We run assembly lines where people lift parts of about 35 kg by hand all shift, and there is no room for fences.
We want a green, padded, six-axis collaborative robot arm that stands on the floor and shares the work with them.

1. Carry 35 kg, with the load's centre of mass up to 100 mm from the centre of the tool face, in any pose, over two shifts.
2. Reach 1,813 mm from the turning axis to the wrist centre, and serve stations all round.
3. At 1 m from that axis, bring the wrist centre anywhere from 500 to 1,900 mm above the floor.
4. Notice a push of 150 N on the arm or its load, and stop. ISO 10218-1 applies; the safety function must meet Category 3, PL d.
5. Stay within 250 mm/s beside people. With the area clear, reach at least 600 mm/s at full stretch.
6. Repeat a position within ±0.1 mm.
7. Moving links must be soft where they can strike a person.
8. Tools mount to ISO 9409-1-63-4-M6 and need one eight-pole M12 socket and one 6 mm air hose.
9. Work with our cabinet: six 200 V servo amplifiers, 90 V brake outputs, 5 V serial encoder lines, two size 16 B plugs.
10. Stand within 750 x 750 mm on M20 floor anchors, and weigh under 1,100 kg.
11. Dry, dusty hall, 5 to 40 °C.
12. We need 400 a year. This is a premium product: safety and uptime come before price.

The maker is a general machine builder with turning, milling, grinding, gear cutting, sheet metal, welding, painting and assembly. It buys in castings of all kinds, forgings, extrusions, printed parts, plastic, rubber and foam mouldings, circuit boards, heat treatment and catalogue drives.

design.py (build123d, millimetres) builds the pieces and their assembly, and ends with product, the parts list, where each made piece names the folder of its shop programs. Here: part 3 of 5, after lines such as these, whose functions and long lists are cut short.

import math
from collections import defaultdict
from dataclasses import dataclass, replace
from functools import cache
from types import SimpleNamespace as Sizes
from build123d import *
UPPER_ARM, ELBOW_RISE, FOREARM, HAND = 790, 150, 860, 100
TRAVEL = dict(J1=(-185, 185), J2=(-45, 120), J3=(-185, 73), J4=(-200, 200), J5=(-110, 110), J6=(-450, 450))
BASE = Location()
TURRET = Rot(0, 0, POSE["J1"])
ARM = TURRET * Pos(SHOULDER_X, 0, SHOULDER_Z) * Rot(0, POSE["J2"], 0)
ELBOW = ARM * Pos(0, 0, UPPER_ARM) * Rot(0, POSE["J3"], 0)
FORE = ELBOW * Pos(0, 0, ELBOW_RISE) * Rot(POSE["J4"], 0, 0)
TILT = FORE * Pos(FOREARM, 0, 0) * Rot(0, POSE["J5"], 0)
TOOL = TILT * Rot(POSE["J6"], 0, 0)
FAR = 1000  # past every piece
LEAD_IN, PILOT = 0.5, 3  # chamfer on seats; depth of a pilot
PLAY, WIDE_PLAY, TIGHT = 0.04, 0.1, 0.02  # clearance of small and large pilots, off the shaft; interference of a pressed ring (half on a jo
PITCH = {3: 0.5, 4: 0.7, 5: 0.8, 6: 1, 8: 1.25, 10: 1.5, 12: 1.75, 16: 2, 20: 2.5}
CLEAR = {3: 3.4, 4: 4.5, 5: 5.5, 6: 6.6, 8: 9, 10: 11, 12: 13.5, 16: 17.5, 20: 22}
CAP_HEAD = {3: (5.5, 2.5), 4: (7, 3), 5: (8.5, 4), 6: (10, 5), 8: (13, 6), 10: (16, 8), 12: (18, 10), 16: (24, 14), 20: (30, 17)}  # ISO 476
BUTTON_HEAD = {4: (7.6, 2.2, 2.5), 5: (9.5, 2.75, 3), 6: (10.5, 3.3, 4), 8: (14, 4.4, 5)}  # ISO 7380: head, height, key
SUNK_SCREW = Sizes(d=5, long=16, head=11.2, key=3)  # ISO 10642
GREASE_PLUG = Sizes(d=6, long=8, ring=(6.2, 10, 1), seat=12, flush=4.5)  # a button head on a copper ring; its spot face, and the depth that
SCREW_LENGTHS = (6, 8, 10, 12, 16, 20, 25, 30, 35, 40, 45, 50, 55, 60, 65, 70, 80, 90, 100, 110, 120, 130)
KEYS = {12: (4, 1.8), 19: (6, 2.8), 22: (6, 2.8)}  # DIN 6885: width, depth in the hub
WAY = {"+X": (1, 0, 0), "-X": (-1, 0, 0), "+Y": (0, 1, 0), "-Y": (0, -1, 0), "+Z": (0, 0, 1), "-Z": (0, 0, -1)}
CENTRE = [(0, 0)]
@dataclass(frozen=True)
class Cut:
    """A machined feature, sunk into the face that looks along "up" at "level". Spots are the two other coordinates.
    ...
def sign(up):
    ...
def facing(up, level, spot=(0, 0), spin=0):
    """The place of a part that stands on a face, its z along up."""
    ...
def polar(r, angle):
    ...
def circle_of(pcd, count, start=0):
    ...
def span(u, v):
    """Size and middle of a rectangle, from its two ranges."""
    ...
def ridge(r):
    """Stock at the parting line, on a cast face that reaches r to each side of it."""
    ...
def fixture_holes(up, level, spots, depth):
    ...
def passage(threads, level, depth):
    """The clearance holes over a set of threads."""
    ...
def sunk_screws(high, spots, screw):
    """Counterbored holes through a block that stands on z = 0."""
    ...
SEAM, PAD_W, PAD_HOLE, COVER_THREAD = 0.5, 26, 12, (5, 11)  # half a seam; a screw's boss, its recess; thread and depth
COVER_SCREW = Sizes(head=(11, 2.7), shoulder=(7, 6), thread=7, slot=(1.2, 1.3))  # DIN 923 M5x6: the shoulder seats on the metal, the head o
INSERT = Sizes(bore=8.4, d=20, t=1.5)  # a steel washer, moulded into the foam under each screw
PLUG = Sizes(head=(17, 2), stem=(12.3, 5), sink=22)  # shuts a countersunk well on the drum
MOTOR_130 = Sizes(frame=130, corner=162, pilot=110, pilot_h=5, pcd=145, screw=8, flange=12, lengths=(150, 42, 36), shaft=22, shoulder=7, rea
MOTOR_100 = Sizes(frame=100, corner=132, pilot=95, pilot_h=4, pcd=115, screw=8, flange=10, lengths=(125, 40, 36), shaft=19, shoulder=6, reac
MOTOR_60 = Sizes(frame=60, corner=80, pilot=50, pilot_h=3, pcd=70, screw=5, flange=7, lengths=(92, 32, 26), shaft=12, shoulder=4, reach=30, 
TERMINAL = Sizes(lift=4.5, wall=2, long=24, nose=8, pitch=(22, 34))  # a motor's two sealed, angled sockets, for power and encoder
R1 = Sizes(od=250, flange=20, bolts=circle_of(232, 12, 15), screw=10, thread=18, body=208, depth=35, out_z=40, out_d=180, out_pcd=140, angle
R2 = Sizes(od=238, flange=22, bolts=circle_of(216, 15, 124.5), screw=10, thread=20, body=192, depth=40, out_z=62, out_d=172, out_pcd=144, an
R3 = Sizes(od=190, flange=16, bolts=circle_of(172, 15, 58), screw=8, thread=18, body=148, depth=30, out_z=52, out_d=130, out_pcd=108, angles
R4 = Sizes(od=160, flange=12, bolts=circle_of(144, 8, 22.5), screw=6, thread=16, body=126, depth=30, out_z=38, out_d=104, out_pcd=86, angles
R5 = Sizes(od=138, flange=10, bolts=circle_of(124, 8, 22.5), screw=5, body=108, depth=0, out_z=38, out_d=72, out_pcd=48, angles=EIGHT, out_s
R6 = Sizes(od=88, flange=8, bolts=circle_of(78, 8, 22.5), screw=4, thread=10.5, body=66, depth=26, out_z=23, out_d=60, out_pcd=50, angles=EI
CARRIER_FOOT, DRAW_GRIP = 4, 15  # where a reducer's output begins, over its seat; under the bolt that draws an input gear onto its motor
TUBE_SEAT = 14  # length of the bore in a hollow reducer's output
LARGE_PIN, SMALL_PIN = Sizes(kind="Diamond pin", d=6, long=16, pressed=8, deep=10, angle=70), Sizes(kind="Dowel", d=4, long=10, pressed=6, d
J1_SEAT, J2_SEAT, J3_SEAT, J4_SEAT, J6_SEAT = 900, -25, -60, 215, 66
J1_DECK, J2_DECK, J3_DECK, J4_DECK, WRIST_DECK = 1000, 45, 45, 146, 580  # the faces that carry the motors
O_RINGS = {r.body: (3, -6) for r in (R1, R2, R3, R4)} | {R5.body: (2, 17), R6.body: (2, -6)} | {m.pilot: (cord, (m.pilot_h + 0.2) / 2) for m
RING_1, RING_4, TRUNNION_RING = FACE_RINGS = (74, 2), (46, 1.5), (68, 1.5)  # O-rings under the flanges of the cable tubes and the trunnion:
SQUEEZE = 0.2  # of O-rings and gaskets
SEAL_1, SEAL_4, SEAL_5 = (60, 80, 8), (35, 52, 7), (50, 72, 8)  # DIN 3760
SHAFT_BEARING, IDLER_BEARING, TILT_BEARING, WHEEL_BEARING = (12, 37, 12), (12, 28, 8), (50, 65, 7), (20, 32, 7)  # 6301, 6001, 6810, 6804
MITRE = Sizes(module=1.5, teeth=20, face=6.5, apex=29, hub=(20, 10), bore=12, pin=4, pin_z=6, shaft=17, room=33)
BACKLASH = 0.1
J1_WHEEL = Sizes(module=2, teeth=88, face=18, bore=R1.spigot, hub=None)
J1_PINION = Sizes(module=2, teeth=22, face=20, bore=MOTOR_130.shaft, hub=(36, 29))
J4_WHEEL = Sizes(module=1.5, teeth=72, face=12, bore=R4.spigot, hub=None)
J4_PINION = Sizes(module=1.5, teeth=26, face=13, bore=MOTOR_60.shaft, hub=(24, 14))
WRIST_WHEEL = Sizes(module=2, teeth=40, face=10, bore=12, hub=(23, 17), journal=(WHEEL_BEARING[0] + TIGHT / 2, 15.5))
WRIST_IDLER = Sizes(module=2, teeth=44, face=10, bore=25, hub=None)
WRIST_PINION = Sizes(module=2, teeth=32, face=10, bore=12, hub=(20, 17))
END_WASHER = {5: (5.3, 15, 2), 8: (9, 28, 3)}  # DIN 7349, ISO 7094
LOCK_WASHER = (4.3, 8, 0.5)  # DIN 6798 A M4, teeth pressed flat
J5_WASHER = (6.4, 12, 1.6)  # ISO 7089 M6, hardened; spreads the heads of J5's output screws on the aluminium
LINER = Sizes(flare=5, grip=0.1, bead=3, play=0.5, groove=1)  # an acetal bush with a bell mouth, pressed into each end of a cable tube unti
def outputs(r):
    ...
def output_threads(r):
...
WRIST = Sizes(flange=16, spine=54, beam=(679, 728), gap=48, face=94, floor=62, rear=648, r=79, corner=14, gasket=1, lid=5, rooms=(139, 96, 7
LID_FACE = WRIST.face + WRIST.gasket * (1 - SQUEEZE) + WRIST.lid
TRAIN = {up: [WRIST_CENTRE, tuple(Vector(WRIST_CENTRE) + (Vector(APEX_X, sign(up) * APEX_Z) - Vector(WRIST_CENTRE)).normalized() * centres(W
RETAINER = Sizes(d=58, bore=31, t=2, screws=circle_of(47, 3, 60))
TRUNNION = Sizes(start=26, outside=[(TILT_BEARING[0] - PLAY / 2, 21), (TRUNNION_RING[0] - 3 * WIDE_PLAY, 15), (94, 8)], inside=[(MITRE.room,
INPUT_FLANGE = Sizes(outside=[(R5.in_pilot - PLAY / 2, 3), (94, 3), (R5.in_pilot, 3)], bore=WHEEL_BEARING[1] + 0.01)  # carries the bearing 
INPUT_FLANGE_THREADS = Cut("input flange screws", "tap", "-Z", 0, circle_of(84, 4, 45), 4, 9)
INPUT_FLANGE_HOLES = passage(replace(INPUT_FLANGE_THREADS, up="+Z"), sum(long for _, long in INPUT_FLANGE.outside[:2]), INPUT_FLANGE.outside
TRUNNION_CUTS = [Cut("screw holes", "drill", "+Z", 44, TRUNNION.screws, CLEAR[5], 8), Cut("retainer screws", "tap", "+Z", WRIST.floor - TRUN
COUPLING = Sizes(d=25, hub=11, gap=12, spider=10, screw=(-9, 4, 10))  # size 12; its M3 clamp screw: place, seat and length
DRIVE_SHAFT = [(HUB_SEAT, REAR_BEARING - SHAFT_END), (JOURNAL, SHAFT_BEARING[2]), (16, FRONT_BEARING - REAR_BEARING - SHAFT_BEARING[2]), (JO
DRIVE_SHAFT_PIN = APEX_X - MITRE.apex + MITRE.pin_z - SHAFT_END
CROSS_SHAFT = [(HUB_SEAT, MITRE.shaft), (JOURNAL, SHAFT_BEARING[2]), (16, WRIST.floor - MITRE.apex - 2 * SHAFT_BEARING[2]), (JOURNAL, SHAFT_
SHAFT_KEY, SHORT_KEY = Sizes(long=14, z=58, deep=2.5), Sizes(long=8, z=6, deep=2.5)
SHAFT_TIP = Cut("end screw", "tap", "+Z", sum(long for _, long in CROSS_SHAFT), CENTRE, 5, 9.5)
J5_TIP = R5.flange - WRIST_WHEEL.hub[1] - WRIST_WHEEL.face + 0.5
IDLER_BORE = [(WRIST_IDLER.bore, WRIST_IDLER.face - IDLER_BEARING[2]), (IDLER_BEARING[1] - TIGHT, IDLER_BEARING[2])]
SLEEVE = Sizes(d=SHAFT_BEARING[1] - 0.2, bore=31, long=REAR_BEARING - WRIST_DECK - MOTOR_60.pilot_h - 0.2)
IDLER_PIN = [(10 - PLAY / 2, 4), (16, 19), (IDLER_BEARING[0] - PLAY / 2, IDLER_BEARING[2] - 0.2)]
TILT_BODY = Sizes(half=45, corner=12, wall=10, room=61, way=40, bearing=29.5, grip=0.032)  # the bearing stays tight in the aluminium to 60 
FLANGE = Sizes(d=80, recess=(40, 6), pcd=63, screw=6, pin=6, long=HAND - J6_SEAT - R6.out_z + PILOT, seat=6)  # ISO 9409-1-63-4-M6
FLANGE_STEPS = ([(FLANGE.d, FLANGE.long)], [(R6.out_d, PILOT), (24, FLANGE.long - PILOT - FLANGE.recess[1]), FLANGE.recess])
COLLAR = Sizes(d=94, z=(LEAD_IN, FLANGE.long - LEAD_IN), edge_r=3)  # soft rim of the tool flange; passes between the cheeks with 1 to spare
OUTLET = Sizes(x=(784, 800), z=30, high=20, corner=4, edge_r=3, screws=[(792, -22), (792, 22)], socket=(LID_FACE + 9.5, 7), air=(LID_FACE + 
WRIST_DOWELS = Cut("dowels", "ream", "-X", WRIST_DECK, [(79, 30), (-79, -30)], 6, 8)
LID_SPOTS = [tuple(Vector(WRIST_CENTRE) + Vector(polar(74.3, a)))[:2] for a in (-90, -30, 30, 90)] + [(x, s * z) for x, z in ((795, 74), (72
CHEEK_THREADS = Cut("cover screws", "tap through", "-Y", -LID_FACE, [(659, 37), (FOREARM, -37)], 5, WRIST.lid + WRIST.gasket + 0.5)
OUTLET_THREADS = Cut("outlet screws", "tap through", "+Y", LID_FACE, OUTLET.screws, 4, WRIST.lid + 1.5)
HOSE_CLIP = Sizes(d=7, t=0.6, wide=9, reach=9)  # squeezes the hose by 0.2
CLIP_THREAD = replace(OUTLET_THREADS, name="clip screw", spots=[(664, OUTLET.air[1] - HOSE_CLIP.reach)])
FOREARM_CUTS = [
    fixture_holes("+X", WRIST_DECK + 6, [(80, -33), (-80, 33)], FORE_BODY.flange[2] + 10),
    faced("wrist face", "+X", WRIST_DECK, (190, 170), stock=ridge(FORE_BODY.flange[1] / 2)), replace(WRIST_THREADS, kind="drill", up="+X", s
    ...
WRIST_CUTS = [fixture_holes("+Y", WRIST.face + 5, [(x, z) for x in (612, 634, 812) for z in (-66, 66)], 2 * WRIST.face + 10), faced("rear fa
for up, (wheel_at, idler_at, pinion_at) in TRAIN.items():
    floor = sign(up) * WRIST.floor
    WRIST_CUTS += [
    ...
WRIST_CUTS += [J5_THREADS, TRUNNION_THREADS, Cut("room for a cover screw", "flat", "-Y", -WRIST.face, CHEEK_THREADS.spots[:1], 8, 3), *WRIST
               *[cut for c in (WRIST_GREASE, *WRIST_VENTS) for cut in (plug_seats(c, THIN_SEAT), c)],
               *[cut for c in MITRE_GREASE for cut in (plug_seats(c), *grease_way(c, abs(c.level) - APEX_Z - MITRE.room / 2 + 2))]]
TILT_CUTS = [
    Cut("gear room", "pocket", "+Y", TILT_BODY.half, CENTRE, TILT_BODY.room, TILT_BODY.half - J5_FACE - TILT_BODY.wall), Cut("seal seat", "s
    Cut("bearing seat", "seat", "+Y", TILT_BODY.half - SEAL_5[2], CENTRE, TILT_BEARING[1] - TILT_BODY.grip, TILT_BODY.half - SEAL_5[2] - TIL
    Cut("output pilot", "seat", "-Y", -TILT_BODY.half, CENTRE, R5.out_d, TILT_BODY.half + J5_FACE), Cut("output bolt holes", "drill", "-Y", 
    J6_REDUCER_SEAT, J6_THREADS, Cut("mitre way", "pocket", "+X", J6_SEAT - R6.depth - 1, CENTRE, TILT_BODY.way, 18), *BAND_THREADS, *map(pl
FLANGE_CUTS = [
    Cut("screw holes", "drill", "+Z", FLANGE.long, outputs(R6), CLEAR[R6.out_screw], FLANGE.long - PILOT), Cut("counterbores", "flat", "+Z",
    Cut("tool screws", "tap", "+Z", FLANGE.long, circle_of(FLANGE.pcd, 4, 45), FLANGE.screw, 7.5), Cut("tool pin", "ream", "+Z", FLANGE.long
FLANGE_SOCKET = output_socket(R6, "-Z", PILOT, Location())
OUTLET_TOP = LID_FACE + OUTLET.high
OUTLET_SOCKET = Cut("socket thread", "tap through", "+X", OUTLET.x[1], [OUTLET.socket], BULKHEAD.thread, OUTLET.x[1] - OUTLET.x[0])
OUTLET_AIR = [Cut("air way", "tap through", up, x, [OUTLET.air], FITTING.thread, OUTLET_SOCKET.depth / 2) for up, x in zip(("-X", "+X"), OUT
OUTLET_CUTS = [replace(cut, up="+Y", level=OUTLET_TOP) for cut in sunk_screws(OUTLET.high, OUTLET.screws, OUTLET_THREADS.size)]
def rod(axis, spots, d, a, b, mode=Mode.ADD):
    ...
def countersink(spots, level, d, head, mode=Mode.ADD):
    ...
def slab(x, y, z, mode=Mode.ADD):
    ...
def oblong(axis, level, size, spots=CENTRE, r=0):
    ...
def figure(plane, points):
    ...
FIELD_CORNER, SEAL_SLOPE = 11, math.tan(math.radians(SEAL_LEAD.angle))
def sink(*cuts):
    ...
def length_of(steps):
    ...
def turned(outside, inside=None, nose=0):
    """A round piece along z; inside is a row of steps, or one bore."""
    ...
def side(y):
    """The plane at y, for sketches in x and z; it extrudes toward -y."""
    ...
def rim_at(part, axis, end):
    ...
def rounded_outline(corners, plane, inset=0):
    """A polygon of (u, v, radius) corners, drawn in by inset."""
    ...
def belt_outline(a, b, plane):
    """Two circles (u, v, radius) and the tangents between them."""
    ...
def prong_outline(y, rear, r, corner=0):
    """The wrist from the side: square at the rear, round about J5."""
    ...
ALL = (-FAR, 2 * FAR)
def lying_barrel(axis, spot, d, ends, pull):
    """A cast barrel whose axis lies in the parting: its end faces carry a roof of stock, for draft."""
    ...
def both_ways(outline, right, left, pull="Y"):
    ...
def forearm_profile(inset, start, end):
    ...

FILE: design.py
def joint_flange(ends):
    """The flange between forearm and wrist, as cast."""
    wide, high, _ = FORE_BODY.flange
    with BuildPart() as flange:
        both_ways(oblong("Z", 0, **span(ends, (-wide / 2, wide / 2))), high / 2, high / 2, "Z")
        fillet([e for e in flange.edges().filter_by(Axis.X) if abs(e.center().Z) > 1], FORE_BODY.flange_r)
    return flange.part


def forearm_outside():
    s, extra = FORE_BODY, ridge(FORE_BODY.flange[1] / 2) - 0.2
    with BuildPart() as body:
        add(lying_barrel("X", (0, 0), s.root[0], (ROOT_FACE, ROOT_FLOOR), "Z"))
        revolve(forearm_profile(0, ROOT_FLOOR, WRIST_DECK), Axis.X)
        add(joint_flange((WRIST_DECK - s.flange[2] - 4, WRIST_DECK + extra)))
        both_ways(oblong("Z", 0, **span(*s.crest), r=8), s.crest_z, s.crest_z, "Z")
        x, d, y = s.boss
        both_ways(oblong("Z", 0, (d, 2 * y), [(x, 0)], 2), d / 2, d / 2, "Z")
    return body.part


def forearm_room():
    s = FORE_BODY
    with BuildPart() as room:
        revolve(forearm_profile(s.wall, ROOT_FLOOR, WRIST_DECK + 10), Axis.X)
        extrude(oblong("Y", 0, **span(*s.window), r=s.window_r), amount=s.tube[0] / 2 + 5, both=True)
    return room.part


def make_forearm():
    with BuildPart() as forearm:
        add(forearm_outside())
        add(forearm_room(), mode=Mode.SUBTRACT)
        sink(*FOREARM_CUTS)
    return forearm.part


def wrist_casting():
    s, extra = WRIST, ridge(WRIST.r) - 0.2
    half = [(WRIST_DECK + 2, s.spine / 2, 0), (s.beam[0], s.spine / 2, 6), (s.beam[0], s.gap + 2, 6), (s.rear - 2, s.gap + 2, 4), (s.rear - 2, s.face + extra, 0), (FOREARM + 2 * s.r, s.face + extra, 0), (FOREARM + 2 * s.r, s.gap, 0), (s.beam[1], s.gap, 6)]
    with BuildPart() as casting:
        both_ways(rounded_outline([(x, -y, r) for x, y, r in half] + half[::-1], Plane.XY), s.r + 1, s.r + 1, "Z")
        extrude(prong_outline(0, WRIST_DECK, s.r), amount=2 * s.face, both=True, mode=Mode.INTERSECT)
        add(joint_flange((WRIST_DECK - extra, WRIST_DECK + s.flange + 2)))
    return casting.part


def make_wrist_body():
    with BuildPart() as body:
        add(wrist_casting())
        sink(*WRIST_CUTS)
    return body.part


def tilt_outline(y):
    s = TILT_BODY
    return rounded_outline([(-s.half, -s.half, s.corner), (J6_SEAT, -s.half, 0), (J6_SEAT, s.half, 0), (-s.half, s.half, s.corner)], side(y))


def make_tilting_housing():
    with BuildPart() as housing:
        extrude(tilt_outline(0), amount=TILT_BODY.half, both=True)
        sink(*TILT_CUTS)
    return housing.part


def make_tool_flange():
    with BuildPart() as flange:
        turned(*FLANGE_STEPS)
        sink(*FLANGE_CUTS, FLANGE_SOCKET)
    return flange.part


def make_flange_collar():
    with BuildPart() as collar:
        rod("Z", CENTRE, COLLAR.d, *COLLAR.z)
        fillet(collar.edges().filter_by(GeomType.CIRCLE), COLLAR.edge_r)
        Hole(FLANGE.d / 2)
    return collar.part


def make_trunnion():
    s, r = TRUNNION, TRUNNION.outside[0][0] / 2
    with BuildPart() as trunnion:
        turned(s.outside, s.inside)
        revolve(figure(Plane.XZ, [(r - s.nose, 0), (r + s.nose, 0), (r + s.nose, 2 * s.nose / SEAL_SLOPE)]), Axis.Z, mode=Mode.SUBTRACT)  # opens the seal's lip
        sink(*TRUNNION_CUTS)
    return trunnion.part


def make_j5_input_flange():
    with BuildPart() as flange:
        turned(INPUT_FLANGE.outside, INPUT_FLANGE.bore)
        sink(INPUT_FLANGE_HOLES)
    return flange.part


def outlet_outline():
    return oblong("Y", OUTLET_TOP, **span(OUTLET.x, (-OUTLET.z, OUTLET.z)), r=OUTLET.corner)


def make_tool_outlet():
    with BuildPart() as block:
        extrude(outlet_outline(), amount=OUTLET.high)
        fillet(rim_at(block, Axis.Y, -1), OUTLET.edge_r)
        sink(OUTLET_SOCKET, *OUTLET_AIR, *OUTLET_CUTS)
    return block.part


# ---------------------------------------------------------------- gears and shafts
def tooth_outline(g):
    """Involute teeth of 20 degrees, the first one on +x."""
    pitch_r, pressure = g.module * g.teeth / 2, math.radians(20)
    base_r, root_r, tip_r = pitch_r * math.cos(pressure), pitch_r - 1.25 * g.module, pitch_r + g.module
    involute = lambda a: math.tan(a) - a
    half = lambda r: math.degrees((math.pi * g.module / 2 - BACKLASH) / (2 * pitch_r) + involute(pressure) - involute(math.acos(min(base_r / r, 1))))
    start = max(base_r, root_r)
    radii = (start, (start + tip_r) / 2, tip_r)
    step = 360 / g.teeth
    with BuildLine() as tooth:
        for way in (-1, 1):
            ThreePointArc(*[polar(r, way * half(r)) for r in radii])
            if start > root_r:
                Line(polar(root_r, way * half(start)), polar(start, way * half(start)))
        ThreePointArc(*[polar(tip_r, way * half(tip_r)) for way in (-1, 0, 1)])
        Line(polar(root_r, half(start)), polar(root_r, step - half(start)))
    return Face(Wire.combine([edge.rotate(Axis.Z, k * step) for k in range(g.teeth) for edge in tooth.edges()])[0])


def gear_steps(g):
    hub = [g.journal, (g.hub[0], g.hub[1] - g.journal[1])] if hasattr(g, "journal") else [g.hub] * bool(g.hub)
    return hub + [(g.module * (g.teeth + 2), g.face)]


def keyway(bore, z):
    wide, deep = KEYS[bore]
    slab((0, bore / 2 + deep), (-wide / 2, wide / 2), z, Mode.SUBTRACT)


def gear(g, inside=None):
    """The turned blank with its teeth; a hub has a keyway."""
    steps = gear_steps(g)
    with BuildPart() as wheel:
        extrude(tooth_outline(g), amount=length_of(steps), dir=WAY["+Z"])
        with BuildPart(mode=Mode.INTERSECT):
            turned([*steps[:-1], (steps[-1][0] + 0.02, g.face)], inside or g.bore)
        if g.hub:
            keyway(g.bore, (0, length_of(steps)))
    return wheel.part


def make_j1_wheel():
    with BuildPart() as wheel:
        add(gear(J1_WHEEL))
        sink(*wheel_cuts(J1_WHEEL, R1))
    return wheel.part


def make_j4_wheel():
    with BuildPart() as wheel:
        add(gear(J4_WHEEL))
        sink(*wheel_cuts(J4_WHEEL, R4))
    return wheel.part


def make_j1_pinion():
    return gear(J1_PINION)


def make_j4_pinion():
    return gear(J4_PINION)


def make_wrist_wheel():
    return gear(WRIST_WHEEL)


def make_wrist_pinion():
    return gear(WRIST_PINION)


def make_wrist_idler():
    return gear(WRIST_IDLER, IDLER_BORE)


def cross_holes(*heights):
    rod("Y", [(0, z) for z in heights], MITRE.pin, -MITRE.hub[0], MITRE.hub[0], Mode.SUBTRACT)


def key_outline(key):
    """On the floor of its seat."""
    with BuildSketch(Plane.YZ.offset(MITRE.bore / 2 - key.deep)) as outline:
        with Locations((0, key.z)):
            SlotOverall(key.long, KEYS[MITRE.bore][0], rotation=90)
    return outline.sketch


def make_drive_shaft():
    with BuildPart() as shaft:
        turned(DRIVE_SHAFT)
        cross_holes(DRIVE_SHAFT_PIN)
        extrude(key_outline(SHORT_KEY), amount=MITRE.bore, mode=Mode.SUBTRACT)
    return shaft.part


def make_cross_shaft():
    with BuildPart() as shaft:
        turned(CROSS_SHAFT)
        cross_holes(MITRE.shaft - MITRE.pin_z)
        extrude(key_outline(SHAFT_KEY), amount=MITRE.bore, mode=Mode.SUBTRACT)
        sink(SHAFT_TIP)
    return shaft.part


def make_bearing_sleeve():
    with BuildPart() as sleeve:
        turned([(SLEEVE.d, SLEEVE.long)], SLEEVE.bore)
    return sleeve.part


def make_idler_pin():
    with BuildPart() as pin:
        turned(IDLER_PIN, CLEAR[5])
    return pin.part


def make_j1_cable_tube():
    with BuildPart() as tube:
        turned(TUBE_1.outside, TUBE_1.inside, TUBE_1.nose)
    return tube.part


def make_j4_cable_tube():
    with BuildPart() as tube:
        turned(TUBE_4.outside, TUBE_4.inside, TUBE_4.nose)
    return tube.part


def tube_liner(tube):
    with BuildPart() as liner:
        turned(tube.liner, nose=LEAD_IN)
        Hole(tube.lined / 2)
        fillet(liner.faces().sort_by(Axis.Z)[0].inner_wires()[0].edges(), LINER.flare)
        chamfer(liner.faces().sort_by(Axis.Z)[-1].inner_wires()[0].edges(), LEAD_IN)
    return liner.part


def make_j1_tube_liner():
    return tube_liner(TUBE_1)


def make_j4_tube_liner():
    return tube_liner(TUBE_4)


def block_outline(axis):
    """An arc of the reducer's flange; each end lies flat against the dog's buffer."""
    s = STOPS[axis]
    r, pitch = math.hypot(*s.r.bolts[0]), 360 / len(s.r.bolts)
    dog = (pitch * (len(s.block) - 1 + s.free) - TRAVEL[axis][1] + TRAVEL[axis][0]) / 2 - OVERRUN
    with BuildSketch() as outline:
        Circle(r + BLOCK.wide / 2)
        Circle(r - BLOCK.wide / 2, mode=Mode.SUBTRACT)
        Polygon((0, 0), *[polar(2 * r, a) for a in (-dog, 0, dog)], align=None, mode=Mode.INTERSECT)
        for a in (-dog, dog):
            Rectangle(4 * r, DOG.size[0] + 2 * DOG.pad[2], rotation=a, align=(Align.MIN, Align.CENTER), mode=Mode.SUBTRACT)
        fillet(outline.vertices(), BLOCK.corner)
    return outline.sketch


def block_cuts(axis):
    r, count = STOPS[axis].r, len(STOPS[axis].block)
    high, at = r.out_z - PILOT - r.flange - BLOCK.gap, lambda k: polar(math.hypot(*r.bolts[0]), 360 / len(r.bolts) * (k - (count - 1) / 2))
    return sunk_screws(high, [at(k) for k in range(count)], r.screw) + [fixture_holes("+Z", high, [at(k + 0.5) for k in (0, 2, 3, 5)], high)] * (axis == "J2")


def dog_outline():
    return oblong("Z", 0, DOG.size[:2], r=DOG.corner)


def drilled_block(outline, cuts):
    with BuildPart() as block:
        extrude(outline, amount=cuts[0].level, dir=WAY["+Z"])
        sink(*cuts)
    return block.part


def make_j2_stop_block():
    return drilled_block(block_outline("J2"), block_cuts("J2"))


def make_j3_stop_block():
    return drilled_block(block_outline("J3"), block_cuts("J3"))


def make_stop_dog():
    return drilled_block(dog_outline(), DOG_CUTS)


def make_stop_buffer():
    """Glued to the dog; it is crushed in a crash, and then renewed."""
    with BuildPart() as buffer:
        extrude(oblong("Z", 0, DOG.pad[:2], r=DOG.corner), amount=DOG.pad[2])
    return buffer.part


# ---------------------------------------------------------------- sheet pieces
def angle_bracket(high, holes=FOOT_HOLES):
    """A strip bent up at x = 0; its foot points along +x."""
    s, foot = STRIP, holes[-1][0] + STRIP.end
    with BuildPart() as bracket:
        extrude(rounded_outline([(0, 0, s.r + s.t), (foot, 0, 0), (foot, s.t, 0), (s.t, s.t, s.r), (s.t, high, 0), (0, high, 0)], Plane.XZ), amount=s.wide / 2, both=True)
        fillet(bracket.edges().filter_by(Axis.X).group_by(Axis.Z)[-1] + bracket.edges().filter_by(Axis.Z).group_by(Axis.X)[-1], s.corner)
        rod("Z", holes, CLEAR[5], 0, s.t, Mode.SUBTRACT)
    return bracket.part


def head_outline():
    return oblong("Z", 0, (SADDLE.long, STRIP.wide), r=STRIP.corner)


def with_head(strip, place):
    with BuildPart() as head:
        extrude(head_outline(), amount=-STRIP.t)
        sink(SADDLE_THREADS)
    with BuildPart() as bracket:
        add([strip, place * head.part])
    return bracket.part


def cable_bracket(high, holes=FOOT_HOLES):
    return with_head(angle_bracket(high, holes), bracket_head(high))


def make_long_cable_bracket():
    return cable_bracket(LONG_BRACKET)


def make_tall_cable_bracket():
    return cable_bracket(TALL_BRACKET)


def make_short_cable_bracket():
    return cable_bracket(SHORT_BRACKET)


def make_rear_cable_bracket():
    return cable_bracket(REAR_BRACKET, REAR_FOOT_HOLES)


def make_cap_bracket():
    with BuildPart() as bracket:
        add(angle_bracket(CAP_BRACKET))
        sink(CAP_BRACKET_THREAD)
    return bracket.part


def make_cover_bracket():
    with BuildPart() as bracket:
        add(angle_bracket(COVER_BRACKET))
        sink(COVER_BRACKET_THREAD)
    return bracket.part


def make_tie_bar():
    with BuildPart() as bar:
        extrude(oblong("Z", 0, (TIE_BAR, STRIP.wide), [(TIE_BAR / 2, 0)], STRIP.corner), amount=STRIP.t)
        rod("Z", TIE_BAR_HOLES, CLEAR[5], 0, STRIP.t, Mode.SUBTRACT)
    return with_head(bar.part, TIE_BAR_HEAD)


def drum_rail_outline():
    return oblong("Z", 0, **span((-STRIP.wide / 2, STRIP.wide / 2), DRUM_RAIL.y), r=STRIP.corner)


def make_drum_rail():
    with BuildPart() as rail:
        extrude(drum_rail_outline(), amount=DRUM_RAIL.t)
        sink(DRUM_THREADS, passage(DRUM_RAIL_SEAT[1], DRUM_RAIL.t, DRUM_RAIL.t))
        countersink(DRUM_RAIL.screws, DRUM_RAIL.t, SUNK_SCREW.d, SUNK_SCREW.head, Mode.SUBTRACT)
    return rail.part


def washer_plate_outline():
    spots = outputs(R4)[:3]
    with BuildSketch() as outline:
        with Locations(*spots):
            Circle(WASHER_PLATE.wide / 2)
        with Locations(*spots):
            Circle(CLEAR[R4.out_screw] / 2, mode=Mode.SUBTRACT)
    return outline.sketch


def make_washer_plate():
    with BuildPart() as plate:
        extrude(washer_plate_outline(), amount=WASHER_PLATE.t)
    return plate.part


def tee_outline(tongue):
    with BuildSketch() as outline:
        SlotOverall(*TEE.bar)
        Rectangle(STRIP.wide, tongue, align=(Align.CENTER, Align.MIN))
        with GridLocations(TEE.pitch, 0, 2, 1):
            Circle(CLEAR[TEE_THREADS.size] / 2, mode=Mode.SUBTRACT)
    return outline.sketch


def make_tee_plate():
    with BuildPart() as plate:
        extrude(tee_outline(TEE.neck), amount=STRIP.t)
        revolve(oblong("Y", TEE.neck, (STRIP.wide, STRIP.t), [(0, STRIP.t / 2)]), Axis((0, TEE.neck, -STRIP.r), WAY["-X"]), TEE.lean)
        with Locations(TEE_TONGUE):
            Box(STRIP.wide, TEE.tongue, STRIP.t, align=(Align.CENTER, Align.MIN, Align.MIN))
    return with_head(plate.part, TEE_HEAD)


def make_bearing_retainer():
    with BuildPart() as retainer:
        rod("Z", CENTRE, RETAINER.d, 0, RETAINER.t)
        Hole(RETAINER.bore / 2)
        rod("Z", RETAINER.screws, CLEAR[4], 0, RETAINER.t, Mode.SUBTRACT)
    return retainer.part


def lid_blank(y, t):
    with BuildPart() as blank:
        extrude(prong_outline(y, WRIST.rear, WRIST.r, WRIST.corner), amount=t, dir=WAY["+Y"])
        rod("Y", LID_SPOTS, CLEAR[4], y, y + t, Mode.SUBTRACT)
    return blank.part


def make_left_gear_lid():
    with BuildPart() as lid:
        add(lid_blank(LID_FACE - WRIST.lid, WRIST.lid))
        sink(OUTLET_THREADS, CLIP_THREAD)
    return lid.part


def make_right_gear_lid():
    with BuildPart() as lid:
        add(lid_blank(-LID_FACE, WRIST.lid))
        sink(CHEEK_THREADS)
    return lid.part


def make_lid_gasket():
    with BuildPart() as gasket:
        add(lid_blank(WRIST.face, WRIST.gasket))
        for spot, d in zip(TRAIN["+Y"], WRIST.rooms):
            rod("Y", [spot], d, 0, LID_FACE, Mode.SUBTRACT)
        x, z = CHEEK_THREADS.spots[0]
        rod("Y", [(x, -z)], CLEAR[CHEEK_THREADS.size], 0, LID_FACE, Mode.SUBTRACT)
    return gasket.part


# ---------------------------------------------------------------- bought parts
def o_ring_name(bore):
    cord = O_RINGS[bore][0]
    return f"O-ring {bore - 2 * cord:g}"


def o_ring(bore):
    cord = O_RINGS[bore][0]
    with BuildPart() as ring:
        Torus(bore / 2 - cord * (1 - SQUEEZE) / 2, cord / 2)
    return ring.part


def face_ring(inside, cord):
    with BuildPart() as ring:
        Torus((inside + cord) / 2, cord / 2)
    return ring.part


def o_ring_groove(bore):
    cord, z = O_RINGS[bore]
    revolve(oblong("Y", 0, (2 * cord * (1 - SQUEEZE), 1.3 * cord), [(bore / 2, z)]), Axis.Z, mode=Mode.SUBTRACT)


def motor_section(m, z):
    """Square, with its corners cut back for the screws."""
    with BuildSketch(Plane.XY.offset(z)) as section:
        Rectangle(m.frame, m.frame)
        across = m.pcd - CAP_HEAD[m.screw][0] - 3
        Rectangle(across, across, rotation=45, mode=Mode.INTERSECT)
    return section.sketch


def motor_sockets(m):
    """The mouths of the power and the encoder socket."""
    s = TERMINAL
    heights = [(m.frame + d) / 2 + s.lift for d in m.sockets]
    if m.out[2]:
        return [(x, way * s.pitch[0] / 2, -m.flange - s.wall - s.long) for x, way in zip(heights, (1, -1))]
    return [(x, s.nose, s.long / 2 + k * s.pitch[1] - m.lengths[0]) for x, k in zip(heights, (1, 0))]


def motor_socket(d):
    """Its mouth lies at the origin and looks along z; the motor lies toward -x."""
    s = TERMINAL
    with BuildPart() as socket:
        rod("Z", CENTRE, d, -s.nose, 0)
        rod("Z", CENTRE, d + 2 * s.wall, -s.long, -s.nose)
        slab((-d - s.lift - s.wall, 0), (-d / 2, d / 2), (-s.long, -s.nose))
    return socket.part


def motor_stator(m):
    with BuildPart() as stator:
        extrude(oblong("Z", 0, (m.frame, m.frame)), amount=-m.flange)
        rod("Z", CENTRE, m.corner, -m.flange, 0, Mode.INTERSECT)
        rod("Z", CENTRE, m.pilot - (WIDE_PLAY if m.pilot > 100 else PLAY), 0, m.pilot_h)
        chamfer(rim_at(stator, Axis.Z, -1), LEAD_IN)
        extrude(motor_section(m, 0), amount=-m.lengths[0])
        for mouth, d in zip(motor_sockets(m), m.sockets):
            add(Plane(mouth, x_dir=WAY["+X"], z_dir=m.out).location * motor_socket(d))
        rod("Z", circle_of(m.pcd, 4, 45), CLEAR[m.screw], -m.flange, 0, Mode.SUBTRACT)
        rod("Z", CENTRE, m.rotor + 1.5, 12 - m.lengths[0], -m.flange - 8, Mode.SUBTRACT)
        Hole(m.shaft / 2 + 2.05)
        o_ring_groove(m.pilot)
    return stator.part


def shaft_end(d, z, tip):
    """A shaft end with its key fitted, and a thread in its tip."""
    wide, deep = KEYS[d]
    way = math.copysign(1, z[1] - z[0])
    rod("Z", CENTRE, d - PLAY / 2, *z)
    slab((0, d / 2 + deep - 0.3), (0.01 - wide / 2, wide / 2 - 0.01), (z[0] + 3 * way, z[1] - 2 * way))
    rod("Z", CENTRE, tip, z[1], z[1] - 2.5 * tip * way, Mode.SUBTRACT)


def motor_rotor(m):
    stator, brake, _ = m.lengths
    with BuildPart() as rotor:
        rod("Z", CENTRE, m.shaft + 4, -stator - brake - 10, m.shoulder)
        rod("Z", CENTRE, m.rotor, 14 - stator, -m.flange - 10)  # magnets
        rod("Z", CENTRE, m.rotor * 1.2, -stator - 10, -stator - 4)  # brake disc
        rod("Z", CENTRE, m.rotor * 0.8, -stator - brake - 12, -stator - brake - 10)  # code disc
        shaft_end(m.shaft, (m.shoulder, m.reach), m.tip)
    return rotor.part


def motor_brake(m):
    stator, long, _ = m.lengths
    with BuildPart() as brake:
        extrude(motor_section(m, -stator), amount=-long)
        rod("Z", CENTRE, m.rotor * 1.2 + 2, -stator - 10.2, -stator, Mode.SUBTRACT)
        rod("Z", CENTRE, m.shaft + 5, -stator - long, -stator, Mode.SUBTRACT)
    return brake.part


def motor_encoder(m):
    top, end = -sum(m.lengths[:2]), -sum(m.lengths)
    with BuildPart() as cap:
        rod("Z", CENTRE, m.rotor + 22, end, top)
        fillet(rim_at(cap, Axis.Z, 0), 5)
        rod("Z", CENTRE, m.rotor * 0.8 + 2, top - 13, top, Mode.SUBTRACT)
    return cap.part


def case_top(r):
    return r.out_z - getattr(r, "neck", PILOT + 2)


def ball_row(d, z, ball, mode=Mode.ADD):
    with BuildSketch(Plane.XZ) as row:  # one ring in its raceway
        with Locations((d / 2, z)):
            RegularPolygon(ball, 4)
    revolve(row.sketch, Axis.Z, mode=mode)


def main_bearing(r, play=0, mode=Mode.ADD):
    ball = r.out_d / 45
    for z in (CARRIER_FOOT + 1.5 * ball, case_top(r) - 2 * ball):
        ball_row(r.out_d, z, ball + play, mode)


def reducer_case(r):
    with BuildPart() as case:
        rod("Z", CENTRE, r.body - getattr(r, "play", WIDE_PLAY), -r.depth, case_top(r))
        chamfer(case.edges().filter_by(GeomType.CIRCLE), LEAD_IN)
        rod("Z", CENTRE, r.od, 0, r.flange)
        rod("Z", r.bolts, CLEAR[r.screw], 0, r.flange, Mode.SUBTRACT)
        rod("Z", CENTRE, r.out_d, CARRIER_FOOT - 0.05, r.out_z, Mode.SUBTRACT)
        main_bearing(r, WIDE_PLAY, Mode.SUBTRACT)
        Hole(r.core / 2 + 0.05)
        if r.body in O_RINGS:
            o_ring_groove(r.body)
    return case.part


def reducer_output(r):
    with BuildPart() as carrier:
        rod("Z", CENTRE, r.out_d - WIDE_PLAY, CARRIER_FOOT, r.out_z)
        if hasattr(r, "play"):
            rod("Z", CENTRE, r.out_d - r.play, case_top(r) + 1, r.out_z)
        chamfer(rim_at(carrier, Axis.Z, -1), LEAD_IN)
        main_bearing(r)
        rod("Z", CENTRE, r.core + 0.1, 0, r.out_z - (TUBE_SEAT if hasattr(r, "bore") else 5), Mode.SUBTRACT)
        if hasattr(r, "bore"):
            Hole(r.bore / 2)
        if hasattr(r, "wave"):
            rod("Z", CENTRE, r.wave[0] + 0.1, r.flange - 0.05, r.flange + r.wave[1] + 0.05, Mode.SUBTRACT)
            ball_row(r.core, r.stub_balls, 2 + WIDE_PLAY, Mode.SUBTRACT)
        sink(output_threads(r), output_dowel(r))
    return carrier.part


def hollow_input(r):
    threads = input_threads(r)
    with BuildPart() as shaft:
        rod("Z", CENTRE, r.core, threads.level, r.out_z - TUBE_SEAT - 1)
        rod("Z", CENTRE, r.hub[0], threads.level, -r.depth - 0.5)
        rod("Z", CENTRE, r.spigot - PLAY, threads.level - 4, threads.level)
        Hole(r.bore / 2)
        sink(threads)
    return shaft.part


def input_gear(r, m, seat):
    """Stands in its motor's place; the reducer's seat lies "seat" in front of the motor's face."""
    with BuildPart() as shaft:
        rod("Z", CENTRE, r.core, m.shoulder, seat + r.out_z - 6)
        chamfer(shaft.edges().filter_by(GeomType.CIRCLE), LEAD_IN)
        rod("Z", CENTRE, m.shaft, m.shoulder, m.reach + 1, Mode.SUBTRACT)
        keyway(m.shaft, (m.shoulder, m.reach + 1))
        rod("Z", CENTRE, CAP_HEAD[m.tip][0] + 1, m.reach + DRAW_GRIP, FAR, Mode.SUBTRACT)
        Hole(CLEAR[m.tip] / 2)
    return shaft.part


def make_j5_reducer_input():
    with BuildPart() as shaft:
        rod("Z", CENTRE, R5.core, R5.flange, R5.out_z - 6)
        rod("Z", CENTRE, R5.wave[0], R5.flange, R5.flange + R5.wave[1])  # wave generator
        ball_row(R5.core, R5.stub_balls, 2)  # the unit's own bearing, which locates the shaft
        shaft_end(WRIST_WHEEL.bore, (R5.flange, J5_TIP), 5)
    return shaft.part


def make_j6_reducer_input():
    shoulder = MITRE.apex - J6_SEAT
    with BuildPart() as shaft:
        rod("Z", CENTRE, R6.core, shoulder, R6.out_z - 6)
        rod("Z", CENTRE, MITRE.bore - PLAY / 2, shoulder - MITRE.shaft, shoulder)
        cross_holes(shoulder - MITRE.pin_z)
    return shaft.part


def make_mitre_gear():
    s, r = MITRE, MITRE.module * MITRE.teeth / 2
    apex, toe, slant = Vector(0, 0, s.apex), 1 - s.face / (r * math.sqrt(2)), math.sqrt(0.5)
    heel = lambda rise, across=0: Vector(r + rise * s.module * slant, across * s.module, s.apex - r + rise * s.module * slant)
    flank = [(-1.4, 0.93), (-0.6, 0.87), (0, 0.73), (0.5, 0.55), (1, 0.31)]  # rise and half thickness, in modules
    section = [heel(h, w) for h, w in flank] + [heel(h, -w) for h, w in flank[::-1]]
    with BuildPart() as tooth:
        loft([Face(Wire.make_polygon([apex + (p - apex) * f for p in section])) for f in (0.995, toe + 0.005)], ruled=True)
    root, front = heel(-1.25), apex + (heel(-1.25) - apex) * toe
    with BuildPart() as mitre:
        revolve(figure(Plane.XZ, [(s.bore / 2, 0), (s.hub[0] / 2, 0), (s.hub[0] / 2, root.Z - root.X + s.hub[0] / 2), (root.X, root.Z), (front.X, front.Z), (s.bore / 2, front.Z)]), Axis.Z)
        with PolarLocations(0, s.teeth):
            add(tooth.part)
        cross_holes(s.pin_z)
    return mitre.part

def coupling_sectors(z, angles):
    """Jaws and spider legs take an eighth of the round each."""
    with BuildSketch(Plane.XY.offset(z)) as sectors:
        for a in angles:
            Polygon((0, 0), polar(COUPLING.d, a - 22.5), polar(COUPLING.d, a + 22.5), align=None)
        Circle(COUPLING.d / 2, mode=Mode.INTERSECT)
        Circle(MOTOR_60.shaft / 2, mode=Mode.SUBTRACT)
    return sectors.sketch


def coupling_thread():
    x, seat, long = COUPLING.screw
    return Cut("clamp screw", "tap through", "+Y", -0.5, [(x, COUPLING.hub / 2)], 3, long - seat)


def make_coupling_hub():
    s, screw = COUPLING, coupling_thread()
    with BuildPart() as hub:
        rod("Z", CENTRE, s.d, 0, s.hub)
        extrude(coupling_sectors(s.hub, (45, 225)), amount=(s.gap + s.spider) / 2)
        Hole(MOTOR_60.shaft / 2)
        keyway(MOTOR_60.shaft, (0, s.hub))
        slab((-s.d, 0), (screw.level, -screw.level), (0, s.hub), Mode.SUBTRACT)
        sink(screw, passage(screw, s.screw[1], s.screw[1]))
        rod("Y", screw.spots, CAP_HEAD[screw.size][0] + 0.3, s.screw[1], s.d, Mode.SUBTRACT)
    return hub.part


def make_coupling_spider():
    with BuildPart() as spider:  # as it sits, pressed between the jaws
        extrude(coupling_sectors(0, (0, 90, 180, 270)), amount=COUPLING.spider)
        rod("Z", CENTRE, MOTOR_60.shaft, 0, COUPLING.spider)
    return spider.part


def bearing_ring(size, outer):
    bore, od, wide = size
    middle = bore + (od - bore) * 0.4
    with BuildPart() as ring:  # balls, cage and seals count to the outer ring
        turned([(od if outer else middle, wide)], middle + 0.1 if outer else bore)
    return ring.part


def shaft_seal(size):
    bore, od, wide = size
    with BuildPart() as seal:  # as fitted: its rubber jacket is 0.2 to 0.35 over the bore before it is pressed in
        revolve(figure(Plane.XZ, [(bore / 2, 1), (bore / 2 + 2.5, 1), (bore / 2 + 2.5, wide - 2), (od / 2 - 2, wide - 2), (od / 2 - 2, 0), (od / 2, 0), (od / 2, wide), (bore / 2 + 1, wide), (bore / 2, 3)]), Axis.Z)
    return seal.part


def hexagon(across, a, b, mode=Mode.ADD):
    with BuildSketch(Plane.XY.offset(a)) as outline:
        RegularPolygon(across / 2, 6, major_radius=False)
    extrude(outline.sketch, amount=b - a, mode=mode)


def cap_screw(d, long):
    with BuildPart() as screw:
        rod("Z", CENTRE, CAP_HEAD[d][0], 0, d)
        chamfer(rim_at(screw, Axis.Z, -1), d / 10)
        rod("Z", CENTRE, d, -long, 0)
        hexagon(CAP_HEAD[d][1], d / 2, d, Mode.SUBTRACT)
    return screw.part


def button_screw(d, long):
    head, high, key = BUTTON_HEAD[d]
    with BuildPart() as screw:
        rod("Z", CENTRE, head, 0, high)
        fillet(rim_at(screw, Axis.Z, -1), high - 0.4)
        rod("Z", CENTRE, d, -long, 0)
        hexagon(key, high / 3, high, Mode.SUBTRACT)
    return screw.part


def make_sunk_screw():
    s = SUNK_SCREW
    with BuildPart() as screw:
        countersink(CENTRE, 0, s.d, s.head)
        rod("Z", CENTRE, s.d, -s.long, 0)
        hexagon(s.key, -2, 0, Mode.SUBTRACT)
    return screw.part


def make_cover_insert():
    return plain_ring(INSERT.bore, INSERT.d, INSERT.t)


def make_hole_plug():
    with BuildPart() as plug:
        rod("Z", CENTRE, PLUG.head[0], 0, PLUG.head[1])
        fillet(rim_at(plug, Axis.Z, -1), 1.5)
        rod("Z", CENTRE, PLUG.stem[0], -PLUG.stem[1], 0)
    return plug.part


def make_cover_screw():
    s = COVER_SCREW
    top = s.shoulder[1] + s.head[1]
    with BuildPart() as screw:
        rod("Z", CENTRE, s.head[0], s.shoulder[1], top)
        chamfer(rim_at(screw, Axis.Z, -1), LEAD_IN)
        rod("Z", CENTRE, s.shoulder[0], 0, s.shoulder[1])
        rod("Z", CENTRE, COVER_THREAD[0], -s.thread, 0)
        slab(ALL, (-s.slot[0] / 2, s.slot[0] / 2), (top - s.slot[1], top), Mode.SUBTRACT)
    return screw.part


def make_cross_pin():
    """A slotted spring pin, as it sits in its hole; it is 4.4 to 4.6 before fitting."""
    with BuildPart() as pin:
        rod("Z", CENTRE, MITRE.pin, 0, MITRE.hub[0])
        chamfer(pin.edges().filter_by(GeomType.CIRCLE), 0.4)
        Hole(0.3 * MITRE.pin)
        slab((0, MITRE.pin), (-0.25, 0.25), ALL, Mode.SUBTRACT)
    return pin.part


def make_cable_gland():
    s = GLAND
    with BuildPart() as gland:  # body, seal and dome nut as one, tightened on the cable
        hexagon(s.across, *s.nut)
        rod("Z", CENTRE, s.across - 0.6, s.nut[1], s.high)
        fillet(rim_at(gland, Axis.Z, -1), 3)
        hexagon(s.across, 0, s.nut[0] - 1)
        rod("Z", CENTRE, s.thread, -s.behind, s.nut[0])
        Hole(BUS_CABLE / 2)
    return gland.part


def make_breather():
    with BuildPart() as breather:
        hexagon(BREATHER.across, 0, BREATHER.high / 2)
        rod("Z", CENTRE, BREATHER.across - 1, 0, BREATHER.high)
        rod("Z", CENTRE, GLAND.thread, -GLAND.behind, 0)
        rod("Z", CENTRE, GLAND.thread / 2, -GLAND.behind, BREATHER.high / 2, Mode.SUBTRACT)
    return breather.part


def make_core_plug():
    s = CORE_PLUG
    with BuildPart() as plug:
        rod("Z", CENTRE, s.d, -s.long, 0)
        fillet(rim_at(plug, Axis.Z, 0), s.t)
        rod("Z", CENTRE, s.d - 2 * s.t, s.t - s.long, 0, Mode.SUBTRACT)
    return plug.part


def arch(grow, half, mode=Mode.ADD, rise=0):
    """The room under a saddle, grown all round."""
    r, middle = SADDLE.d / 2 + grow, SADDLE.d / 2 + rise
    with BuildSketch(side(0)) as outline:
        with BuildLine():
            Polyline((r, middle), (r, 0), (-r, 0), (-r, middle))
            ThreePointArc((-r, middle), (0, middle + r), (r, middle))
        make_face()
    extrude(outline.sketch, amount=half, both=True, mode=mode)


def make_cable_saddle():
    s = SADDLE
    with BuildPart() as saddle:
        extrude(oblong("Z", 0, (s.long, s.wide), r=STRIP.corner), amount=s.t)
        arch(s.t, s.wide / 2)
        arch(0, s.wide / 2, Mode.SUBTRACT)
        for x, z, r in ((s.d / 2 + s.t, s.t, s.t), (s.d / 2, 0, 2 * s.t)):
            fillet([saddle.edges().sort_by_distance((way * x, 0, z))[0] for way in (-1, 1)], r)
        sink(passage(SADDLE_THREADS, s.t, s.t))
    return saddle.part


def cable_bush(bore):
    s = SADDLE
    with BuildPart() as bush:
        arch(s.t, STRIP.wide / 2)
        slab(ALL, (-s.wide / 2 - WIDE_PLAY, s.wide / 2 + WIDE_PLAY), ALL, Mode.SUBTRACT)  # leaves a rim on each side of the saddle
        arch(0, STRIP.wide / 2, rise=s.squeeze)
        rod("Y", [(0, s.d / 2)], bore, -s.long, s.long, Mode.SUBTRACT)
        slab((-s.slit / 2, s.slit / 2), ALL, (0, s.d / 2), Mode.SUBTRACT)
    return bush.part


def make_cable_bush_28():
    return cable_bush(28)


def make_cable_bush_21():
    return cable_bush(21)


def make_cable_bush_15():
    return cable_bush(15)


def make_hose_clip():
    s = HOSE_CLIP
    with BuildPart() as clip:
        slab((-s.wide / 2, s.wide / 2), (-s.reach, s.wide / 2), (0, 2 * s.t))
        for d, mode in ((s.d, Mode.ADD), (s.d - 2 * s.t, Mode.SUBTRACT)):
            rod("X", [(-s.reach, s.d / 2)], d, -s.wide / 2, s.wide / 2, mode)
        rod("Z", CENTRE, CLEAR[CLIP_THREAD.size], 0, 2 * s.t, Mode.SUBTRACT)
    return clip.part


def make_grease_plug():
    return button_screw(GREASE_PLUG.d, GREASE_PLUG.long)


def make_sealing_ring():
    return plain_ring(*GREASE_PLUG.ring)


def make_grease_nipple():
    with BuildPart() as nipple:  # DIN 71412 A
        rod("Z", CENTRE, 6, -5.5, 0)
        hexagon(7, 0, 3)
        rod("Z", CENTRE, 4, 3, 6)
        with Locations((0, 0, 7.5)):
            Sphere(3.25)
    return nipple.part


def plain_ring(bore, d, long):
    with BuildPart() as ring:
        rod("Z", CENTRE, d, 0, long)
        Hole(bore / 2)
    return ring.part


def dowel(d, long):
    with BuildPart() as pin:  # m6 in a reamed H7 hole, drawn at its nominal size
        turned([(d, long)])
    return pin.part


def diamond_pin(d, long):
    """A p6 shank, and a head that bears on two lands only, so that the holes' distance may vary along x."""
    tip = d / 2 + DIAMOND.land[d] / 2 / math.tan(math.radians(DIAMOND.flank))
    with BuildPart() as pin:
        turned([(d + TIGHT, long / 2), (d - PLAY, long / 2)])
        with BuildSketch(Plane.XY.offset(long / 2)):
            Circle(d)
            Polygon((0, -tip), (wide := tip * math.tan(math.radians(DIAMOND.flank)), 0), (0, tip), (-wide, 0), mode=Mode.SUBTRACT)
        extrude(amount=long / 2, mode=Mode.SUBTRACT)
    return pin.part


def parallel_key(size):
    with BuildPart() as key:
        extrude(key_outline(size), amount=KEYS[MITRE.bore][0])
    return key.part


def make_key():
    return parallel_key(SHAFT_KEY)


def make_short_key():
    return parallel_key(SHORT_KEY)


def standoff(d, across, high, stud):
    with BuildPart() as post:
        hexagon(across, 0, high)
        rod("Z", CENTRE, d, -stud, 0)
        rod("Z", CENTRE, d, high - stud - 1, high, Mode.SUBTRACT)
    return post.part


def make_standoff():
    return standoff(STANDOFF_THREADS.size, *BOARD.standoff)


def make_hump_post():
    return standoff(HUMP_POST.size, POST.across, POST.hump, POST.stud)


def make_hood_post():
    return standoff(COVER_THREAD[0], POST.across, POST.hood, POST.stud)


def make_strain_gauge():
    with BuildPart() as gauge:
        extrude(oblong("Z", 0, GAUGE.size[:2], r=2), amount=GAUGE.size[2])
    return gauge.part


def make_thermistor():
    with BuildPart() as thermistor:
        extrude(oblong("Z", 0, THERMISTOR.size[:2], r=1), amount=THERMISTOR.size[2])
    return thermistor.part


def make_main_socket():
    s = SOCKET
    (peg, across, v, z), (wide, t, reach, grip) = s.pegs, s.lever
    with BuildPart() as socket:
        for way in (-1, 1):  # the two levers, swung open, as one with the housing
            rod("X", [(way * v, z)], peg, -across / 2, across / 2)
            rod("X", [(way * reach, z)], grip, t - across / 2, across / 2 - t)
            for x in (t - across / 2, across / 2 - 2 * t):
                extrude(belt_outline((way * v, z, wide / 2), (way * reach, z, grip / 2 + 1), Plane.YZ.offset(x)), amount=t, dir=WAY["+X"])
        extrude(oblong("Z", 0, s.flange[:2], r=4), amount=s.flange[2])
        extrude(oblong("Z", 0, (s.flange[0], s.cutout[1] + 11), r=5), amount=s.high)
        extrude(oblong("Z", s.high, s.cutout, r=3), amount=-s.high / 2, mode=Mode.SUBTRACT)
        extrude(oblong("Z", 0, [v - 1 for v in s.cutout], r=3), amount=-s.behind)
        rod("Z", s.screws, CLEAR[4], 0, s.flange[2], Mode.SUBTRACT)
    return socket.part


def make_battery_box():
    s = BATTERY
    with BuildPart() as box:
        extrude(oblong("Z", 0, (s.side, s.side), r=8), amount=s.high)
        fillet(rim_at(box, Axis.Z, -1), 3)
        extrude(oblong("Z", 0, s.ear[:2], r=4), amount=s.ear[2])
        rod("Z", s.screws, CLEAR[4], 0, s.ear[2], Mode.SUBTRACT)
    return box.part


def bulkhead(bore, through):
    """A panel socket or an air union: a threaded barrel through a hexagon."""
    s = BULKHEAD
    with BuildPart() as body:
        rod("Z", CENTRE, s.thread, -s.behind, s.front)
        hexagon(s.across, 0, s.collar)
        rod("Z", CENTRE, bore, -s.behind if through else s.collar, s.front, Mode.SUBTRACT)
    return body.part


def thin_nut(d, across, high):
    with BuildPart() as nut:
        hexagon(across, 0, high)
        Hole(d / 2)
    return nut.part


def make_air_fitting():
    s = FITTING
    with BuildPart() as fitting:
        rod("Z", CENTRE, s.thread, -s.behind, 0)
        hexagon(s.d, 0, s.behind)
        rod("Z", CENTRE, s.d, s.behind, s.long)
        rod("Z", CENTRE, s.hose, s.behind, s.long, Mode.SUBTRACT)
        Hole(s.thread / 4)
    return fitting.part


def make_resume_button():
    s = BUTTON
    with BuildPart() as button:
        rod("Z", CENTRE, s.bezel[0], 0, s.bezel[1])
        fillet(rim_at(button, Axis.Z, -1), 2)
        rod("Z", CENTRE, s.thread, -s.behind, s.bezel[1] + 3)
    return button.part


def make_dowel_12():
    return dowel(*DOWEL)


def make_diamond_pin_12():
    return diamond_pin(*DOWEL)


def make_hardened_dowel_12():
    return dowel(DOG.dowel[0] + TIGHT / 2, DOG.dowel[1])  # m6


def make_dowel_4():
    return dowel(SMALL_PIN.d, SMALL_PIN.long)


def make_j1_seal():
    return shaft_seal(SEAL_1)


def make_j1_reducer_case():
    return reducer_case(R1)


def make_j1_reducer_output():
    return reducer_output(R1)


def make_j1_reducer_input():
    return hollow_input(R1)


def make_o_ring_202():
    return o_ring(R1.body)


def make_motor_130_stator():
    return motor_stator(MOTOR_130)


def make_motor_130_brake():
    return motor_brake(MOTOR_130)


def make_motor_130_encoder():
    return motor_encoder(MOTOR_130)


def make_motor_130_rotor():
    return motor_rotor(MOTOR_130)


def make_o_ring_106():
    return o_ring(MOTOR_130.pilot)


def make_end_washer_m8():
    return plain_ring(*END_WASHER[8])


def make_o_ring_74():
    return face_ring(*RING_1)


def make_j2_reducer_case():
    return reducer_case(R2)


def make_j2_reducer_output():
    return reducer_output(R2)


def make_o_ring_186():
    return o_ring(R2.body)


def make_j2_reducer_input():
    return input_gear(R2, MOTOR_130, J2_DECK - J2_SEAT)


def make_j4_seal():
    return shaft_seal(SEAL_4)


def make_j4_reducer_case():
    return reducer_case(R4)


def make_j4_reducer_output():
    return reducer_output(R4)


def make_j4_reducer_input():
    return hollow_input(R4)


def make_o_ring_120():
    return o_ring(R4.body)


def make_motor_60_stator():
    return motor_stator(MOTOR_60)


def make_motor_60_brake():
    return motor_brake(MOTOR_60)


def make_motor_60_encoder():
    return motor_encoder(MOTOR_60)


def make_motor_60_rotor():
    return motor_rotor(MOTOR_60)


def make_o_ring_48():
    return o_ring(MOTOR_60.pilot)


def make_j5_bolt_washer():
    return plain_ring(*J5_WASHER)


def make_end_washer_m5():
    return plain_ring(*END_WASHER[5])


def make_j3_reducer_case():
    return reducer_case(R3)


def make_j3_reducer_output():
    return reducer_output(R3)


def make_o_ring_142():
    return o_ring(R3.body)


def make_motor_100_stator():
    return motor_stator(MOTOR_100)


def make_motor_100_brake():
    return motor_brake(MOTOR_100)


def make_motor_100_encoder():
    return motor_encoder(MOTOR_100)


def make_motor_100_rotor():
    return motor_rotor(MOTOR_100)


def make_o_ring_92():
    return o_ring(MOTOR_100.pilot)


def make_j3_reducer_input():
    return input_gear(R3, MOTOR_100, J3_DECK - J3_SEAT)


def make_earth_lock_washer():
    return plain_ring(*LOCK_WASHER)


def make_o_ring_46():
    return face_ring(*RING_4)


def make_dowel_6():
    return dowel(WRIST_DOWELS.size, 2 * WRIST_DOWELS.depth)


def make_diamond_pin_6():
    return diamond_pin(WRIST_DOWELS.size, 2 * WRIST_DOWELS.depth)


def make_j5_seal():
    return shaft_seal(SEAL_5)


def make_bearing_6804_inner_ring():
    return bearing_ring(WHEEL_BEARING, outer=False)


def make_bearing_6804_outer_ring():
    return bearing_ring(WHEEL_BEARING, outer=True)


def make_j5_reducer_case():
    with BuildPart() as case:
        add(reducer_case(R5))
        sink(Cut("input pilot", "seat", "-Z", 0, CENTRE, R5.in_pilot, CARRIER_FOOT), INPUT_FLANGE_THREADS)
    return case.part


def make_j5_reducer_output():
    return reducer_output(R5)


def make_o_ring_104():
    return o_ring(R5.body)


def make_bearing_6810_inner_ring():
    return bearing_ring(TILT_BEARING, outer=False)


def make_bearing_6810_outer_ring():
    return bearing_ring(TILT_BEARING, outer=True)


def make_bearing_6301_inner_ring():
    return bearing_ring(SHAFT_BEARING, outer=False)


def make_bearing_6301_outer_ring():
    return bearing_ring(SHAFT_BEARING, outer=True)


def make_bearing_6001_inner_ring():
    return bearing_ring(IDLER_BEARING, outer=False)


def make_bearing_6001_outer_ring():
    return bearing_ring(IDLER_BEARING, outer=True)


def make_o_ring_68():
    return face_ring(*TRUNNION_RING)


def make_j6_reducer_case():
    return reducer_case(R6)


def make_j6_reducer_output():
    return reducer_output(R6)


def make_o_ring_62():
    return o_ring(R6.body)


def make_m12_socket():
    return bulkhead(8, False)


def make_tool_socket():
    return bulkhead(8, False)


def make_panel_nut_m12():
    return thin_nut(BULKHEAD.thread, *BULKHEAD.nut)


def make_air_union():
    return bulkhead(FITTING.hose, True)


def make_panel_nut_m22():
    return thin_nut(BUTTON.thread, *BUTTON.nut)


# ---------------------------------------------------------------- where each copy goes, in the order of assembly
PLACES, BODIES, JOINS, ORDER, COUPLES, SPINDLES = defaultdict(list), defaultdict(list), [], [], [], []
FRAMES = {"base": BASE, "turret": TURRET, "upper arm": ARM, "elbow": ELBOW, "forearm": FORE, "wrist": TILT, "flange": TOOL}
HERE, FLIP = Location(), Rot(180, 0, 0)


def where(place, *xyz):
    return [round(v, 4) for v in (place * Pos(*xyz or (0, 0, 0))).position]


def heading(place, way):
    return [round(v, 7) for v in (place * Pos(*WAY.get(way, way))).position - place.position]


def copy(piece, body, place):
    PLACES[piece].append(place)
    BODIES[body].append(f"{piece}-{len(PLACES[piece])}")
    return BODIES[body][-1]


def copies(piece, shape):
    return [place * shape for place in PLACES[piece]]


def put(steps, names, place, way="+Z", travel=100):
    steps.append({"put": list(names), "from": heading(place, way), "travel": travel})
    return names[0]


def fit(steps, piece, body, place, way="+Z", travel=100):
    return put(steps, [copy(piece, body, place)], place, way, travel)


def by_path(steps, frame, *moves):
    """The last step comes in round a corner."""
    steps[-1] = {"put": steps[-1]["put"], "path": [heading(frame, move) for move in moves]}


def bring(steps, name, group, place, way, travel):
    steps.append({"group": name, "steps": group})
    put(steps, ["@" + name], place, way, travel)


def screw_for(threads, grip, head):
    # Cap screws are grade 12.9. All screws but the earth screws go in with thread locker, which also seals those that pass into a gear room; no join lists it
    long = max(n for n in SCREW_LENGTHS if n <= grip + threads.depth - (1.5 * PITCH[threads.size] if threads.kind == "tap" else 0.5))
    return f"{head} screw M{threads.size}x{long}", long


def screw_down(steps, body, frame, threads, grip, head="Cap", travel=0):
    """The longest stock screws that these threads take under that grip."""
    piece, long = screw_for(threads, grip, head)
    places = [frame * facing(threads.up, threads.level + sign(threads.up) * grip, s) for s in threads.spots]
    return put(steps, [copy(piece, body, p) for p in places], frame, threads.up, travel or long + 5)


def press_pins(steps, piece, body, holes, into):
    for spot in holes.spots:
        JOINS.append([fit(steps, piece, body, FRAMES[body] * facing(holes.up, holes.floor, spot), travel=40), into, "press"])


def press_pair(steps, body, holes, into):
    """A round dowel, and a diamond pin whose lands stand across the line between the two."""
    first, second = [FRAMES[body] * facing(holes.up, holes.floor, spot) for spot in holes.spots]
    x, y, _ = where(second.inverse() * first)
    for piece, place in (("Dowel", first), ("Diamond pin", second * Rot(0, 0, math.degrees(math.atan2(y, x))))):
        JOINS.append([fit(steps, f"{piece} {holes.size}", body, place, travel=40), into, "press"])


def bracket(steps, piece, body, place, holes=FOOT_HOLES):
    name = fit(steps, piece, body, FRAMES[body] * place, travel=330)
    screw_down(steps, body, FRAMES[body] * place, bracket_threads("+Z", 0, HERE, holes), STRIP.t, "Button")
    return name


def clock(steps, r, body, place, link):
    """The pin is pressed into the link on the bench, so that no press load passes the reducer's bearings."""
    pin = clock_pin(r)
    JOINS.append([fit(steps, f"{pin.kind} {pin.d}", body, place * output_dowel(r).places[0] * Pos(0, 0, pin.pressed) * Rot(0, 0, pin.angle) * FLIP, travel=30), link, "press"])


def screw_in(steps, body, *cuts, piece="Grease nipple"):
    for cut in cuts:
        put(steps, [copy(piece, body, FRAMES[body] * facing(cut.up, cut.level, s)) for s in cut.spots], FRAMES[body], cut.up, 20)


def plug_up(steps, body, *cuts):
    screw_in(steps, body, *cuts, piece="Sealing ring")
    screw_in(steps, body, *[replace(cut, level=cut.level + sign(cut.up) * GREASE_PLUG.ring[2]) for cut in cuts], piece="Grease plug")


def meshed(place, teeth, mate, mate_teeth):
    """A gear's place, turned until a gap meets its mate's tooth."""
    bearing = lambda a, b: math.degrees(math.atan2((p := (a.inverse() * b).position).Y, p.X))
    return place * Rot(0, 0, (bearing(place, mate) + (mate_teeth * bearing(mate, place) - 180) / teeth) % (360 / teeth))


def spindle(name, on, place, drive, ratio, between, **more):
    """A shaft that turns about the z of its place, geared to another joint."""
    SPINDLES.append({"name": name, "type": "hinge", "on": on, "moves": name, "at": where(place), "axis": heading(place, "+Z")})
    COUPLES.append({"follows": name, "drive": drive, "ratio": ratio, "between": between, **more})


def stretch_on(steps, bore, body, place):
    steps.append({"put": [copy(o_ring_name(bore), body, place * Pos(0, 0, O_RINGS[bore][1]))], "in_place": "opened"})


def lay_ring(steps, ring, body, floor):
    fit(steps, f"O-ring {ring[0]}", body, floor * Pos(0, 0, ring[1] * (1 - SQUEEZE) / 2), travel=160)


def line_tube(steps, axis, body, mouth):
    JOINS.append([fit(steps, f"{axis} tube liner", body, mouth * Pos(0, 0, -LINER.flare), "-Z", 330), f"{axis} cable tube-1", "snap"])


def tube_with_ring(steps, axis, tube, body, output, link):
    """The tube is pressed into the link on the bench. The place of the output's face has its z into the reducer.
    Gives the mouth at the nose, which takes its liner once it has passed the seal."""
    piece, place = f"{axis} cable tube", output * Pos(0, 0, -tube.recess[1])
    JOINS.append([fit(group := [], piece, body, place), link, "press"])
    line_tube(group, axis, body, place)
    bring(steps, piece, group, place, "+Z", 40)
    lay_ring(steps, tube.ring, body, place * Pos(0, 0, tube.outside[0][1]))
    return place * Pos(0, 0, length_of(tube.outside)) * FLIP


def motor(steps, m, body, axis, place, shaft_place=None):
    fixed = [copy(f"Motor {m.frame} {part}", body, place) for part in ("stator", "brake", "encoder")]
    rotor = copy(f"Motor {m.frame} rotor", f"{axis} rotor", shaft_place or place)
    put(steps, [*fixed, rotor], place)
    stretch_on(steps, m.pilot, body, place)
    MOTORS[axis] = Sizes(size=m, place=place, stator=fixed[0], rotor=rotor)


def end_screw(steps, body, place, tip, d, depth):
    fit(steps, f"End washer M{d}", body, place * Pos(0, 0, tip), travel=40)
    screw_down(steps, body, place, Cut("end screw", "tap", "+Z", tip, CENTRE, d, depth), END_WASHER[d][2], "Button" if d in BUTTON_HEAD else "Cap")
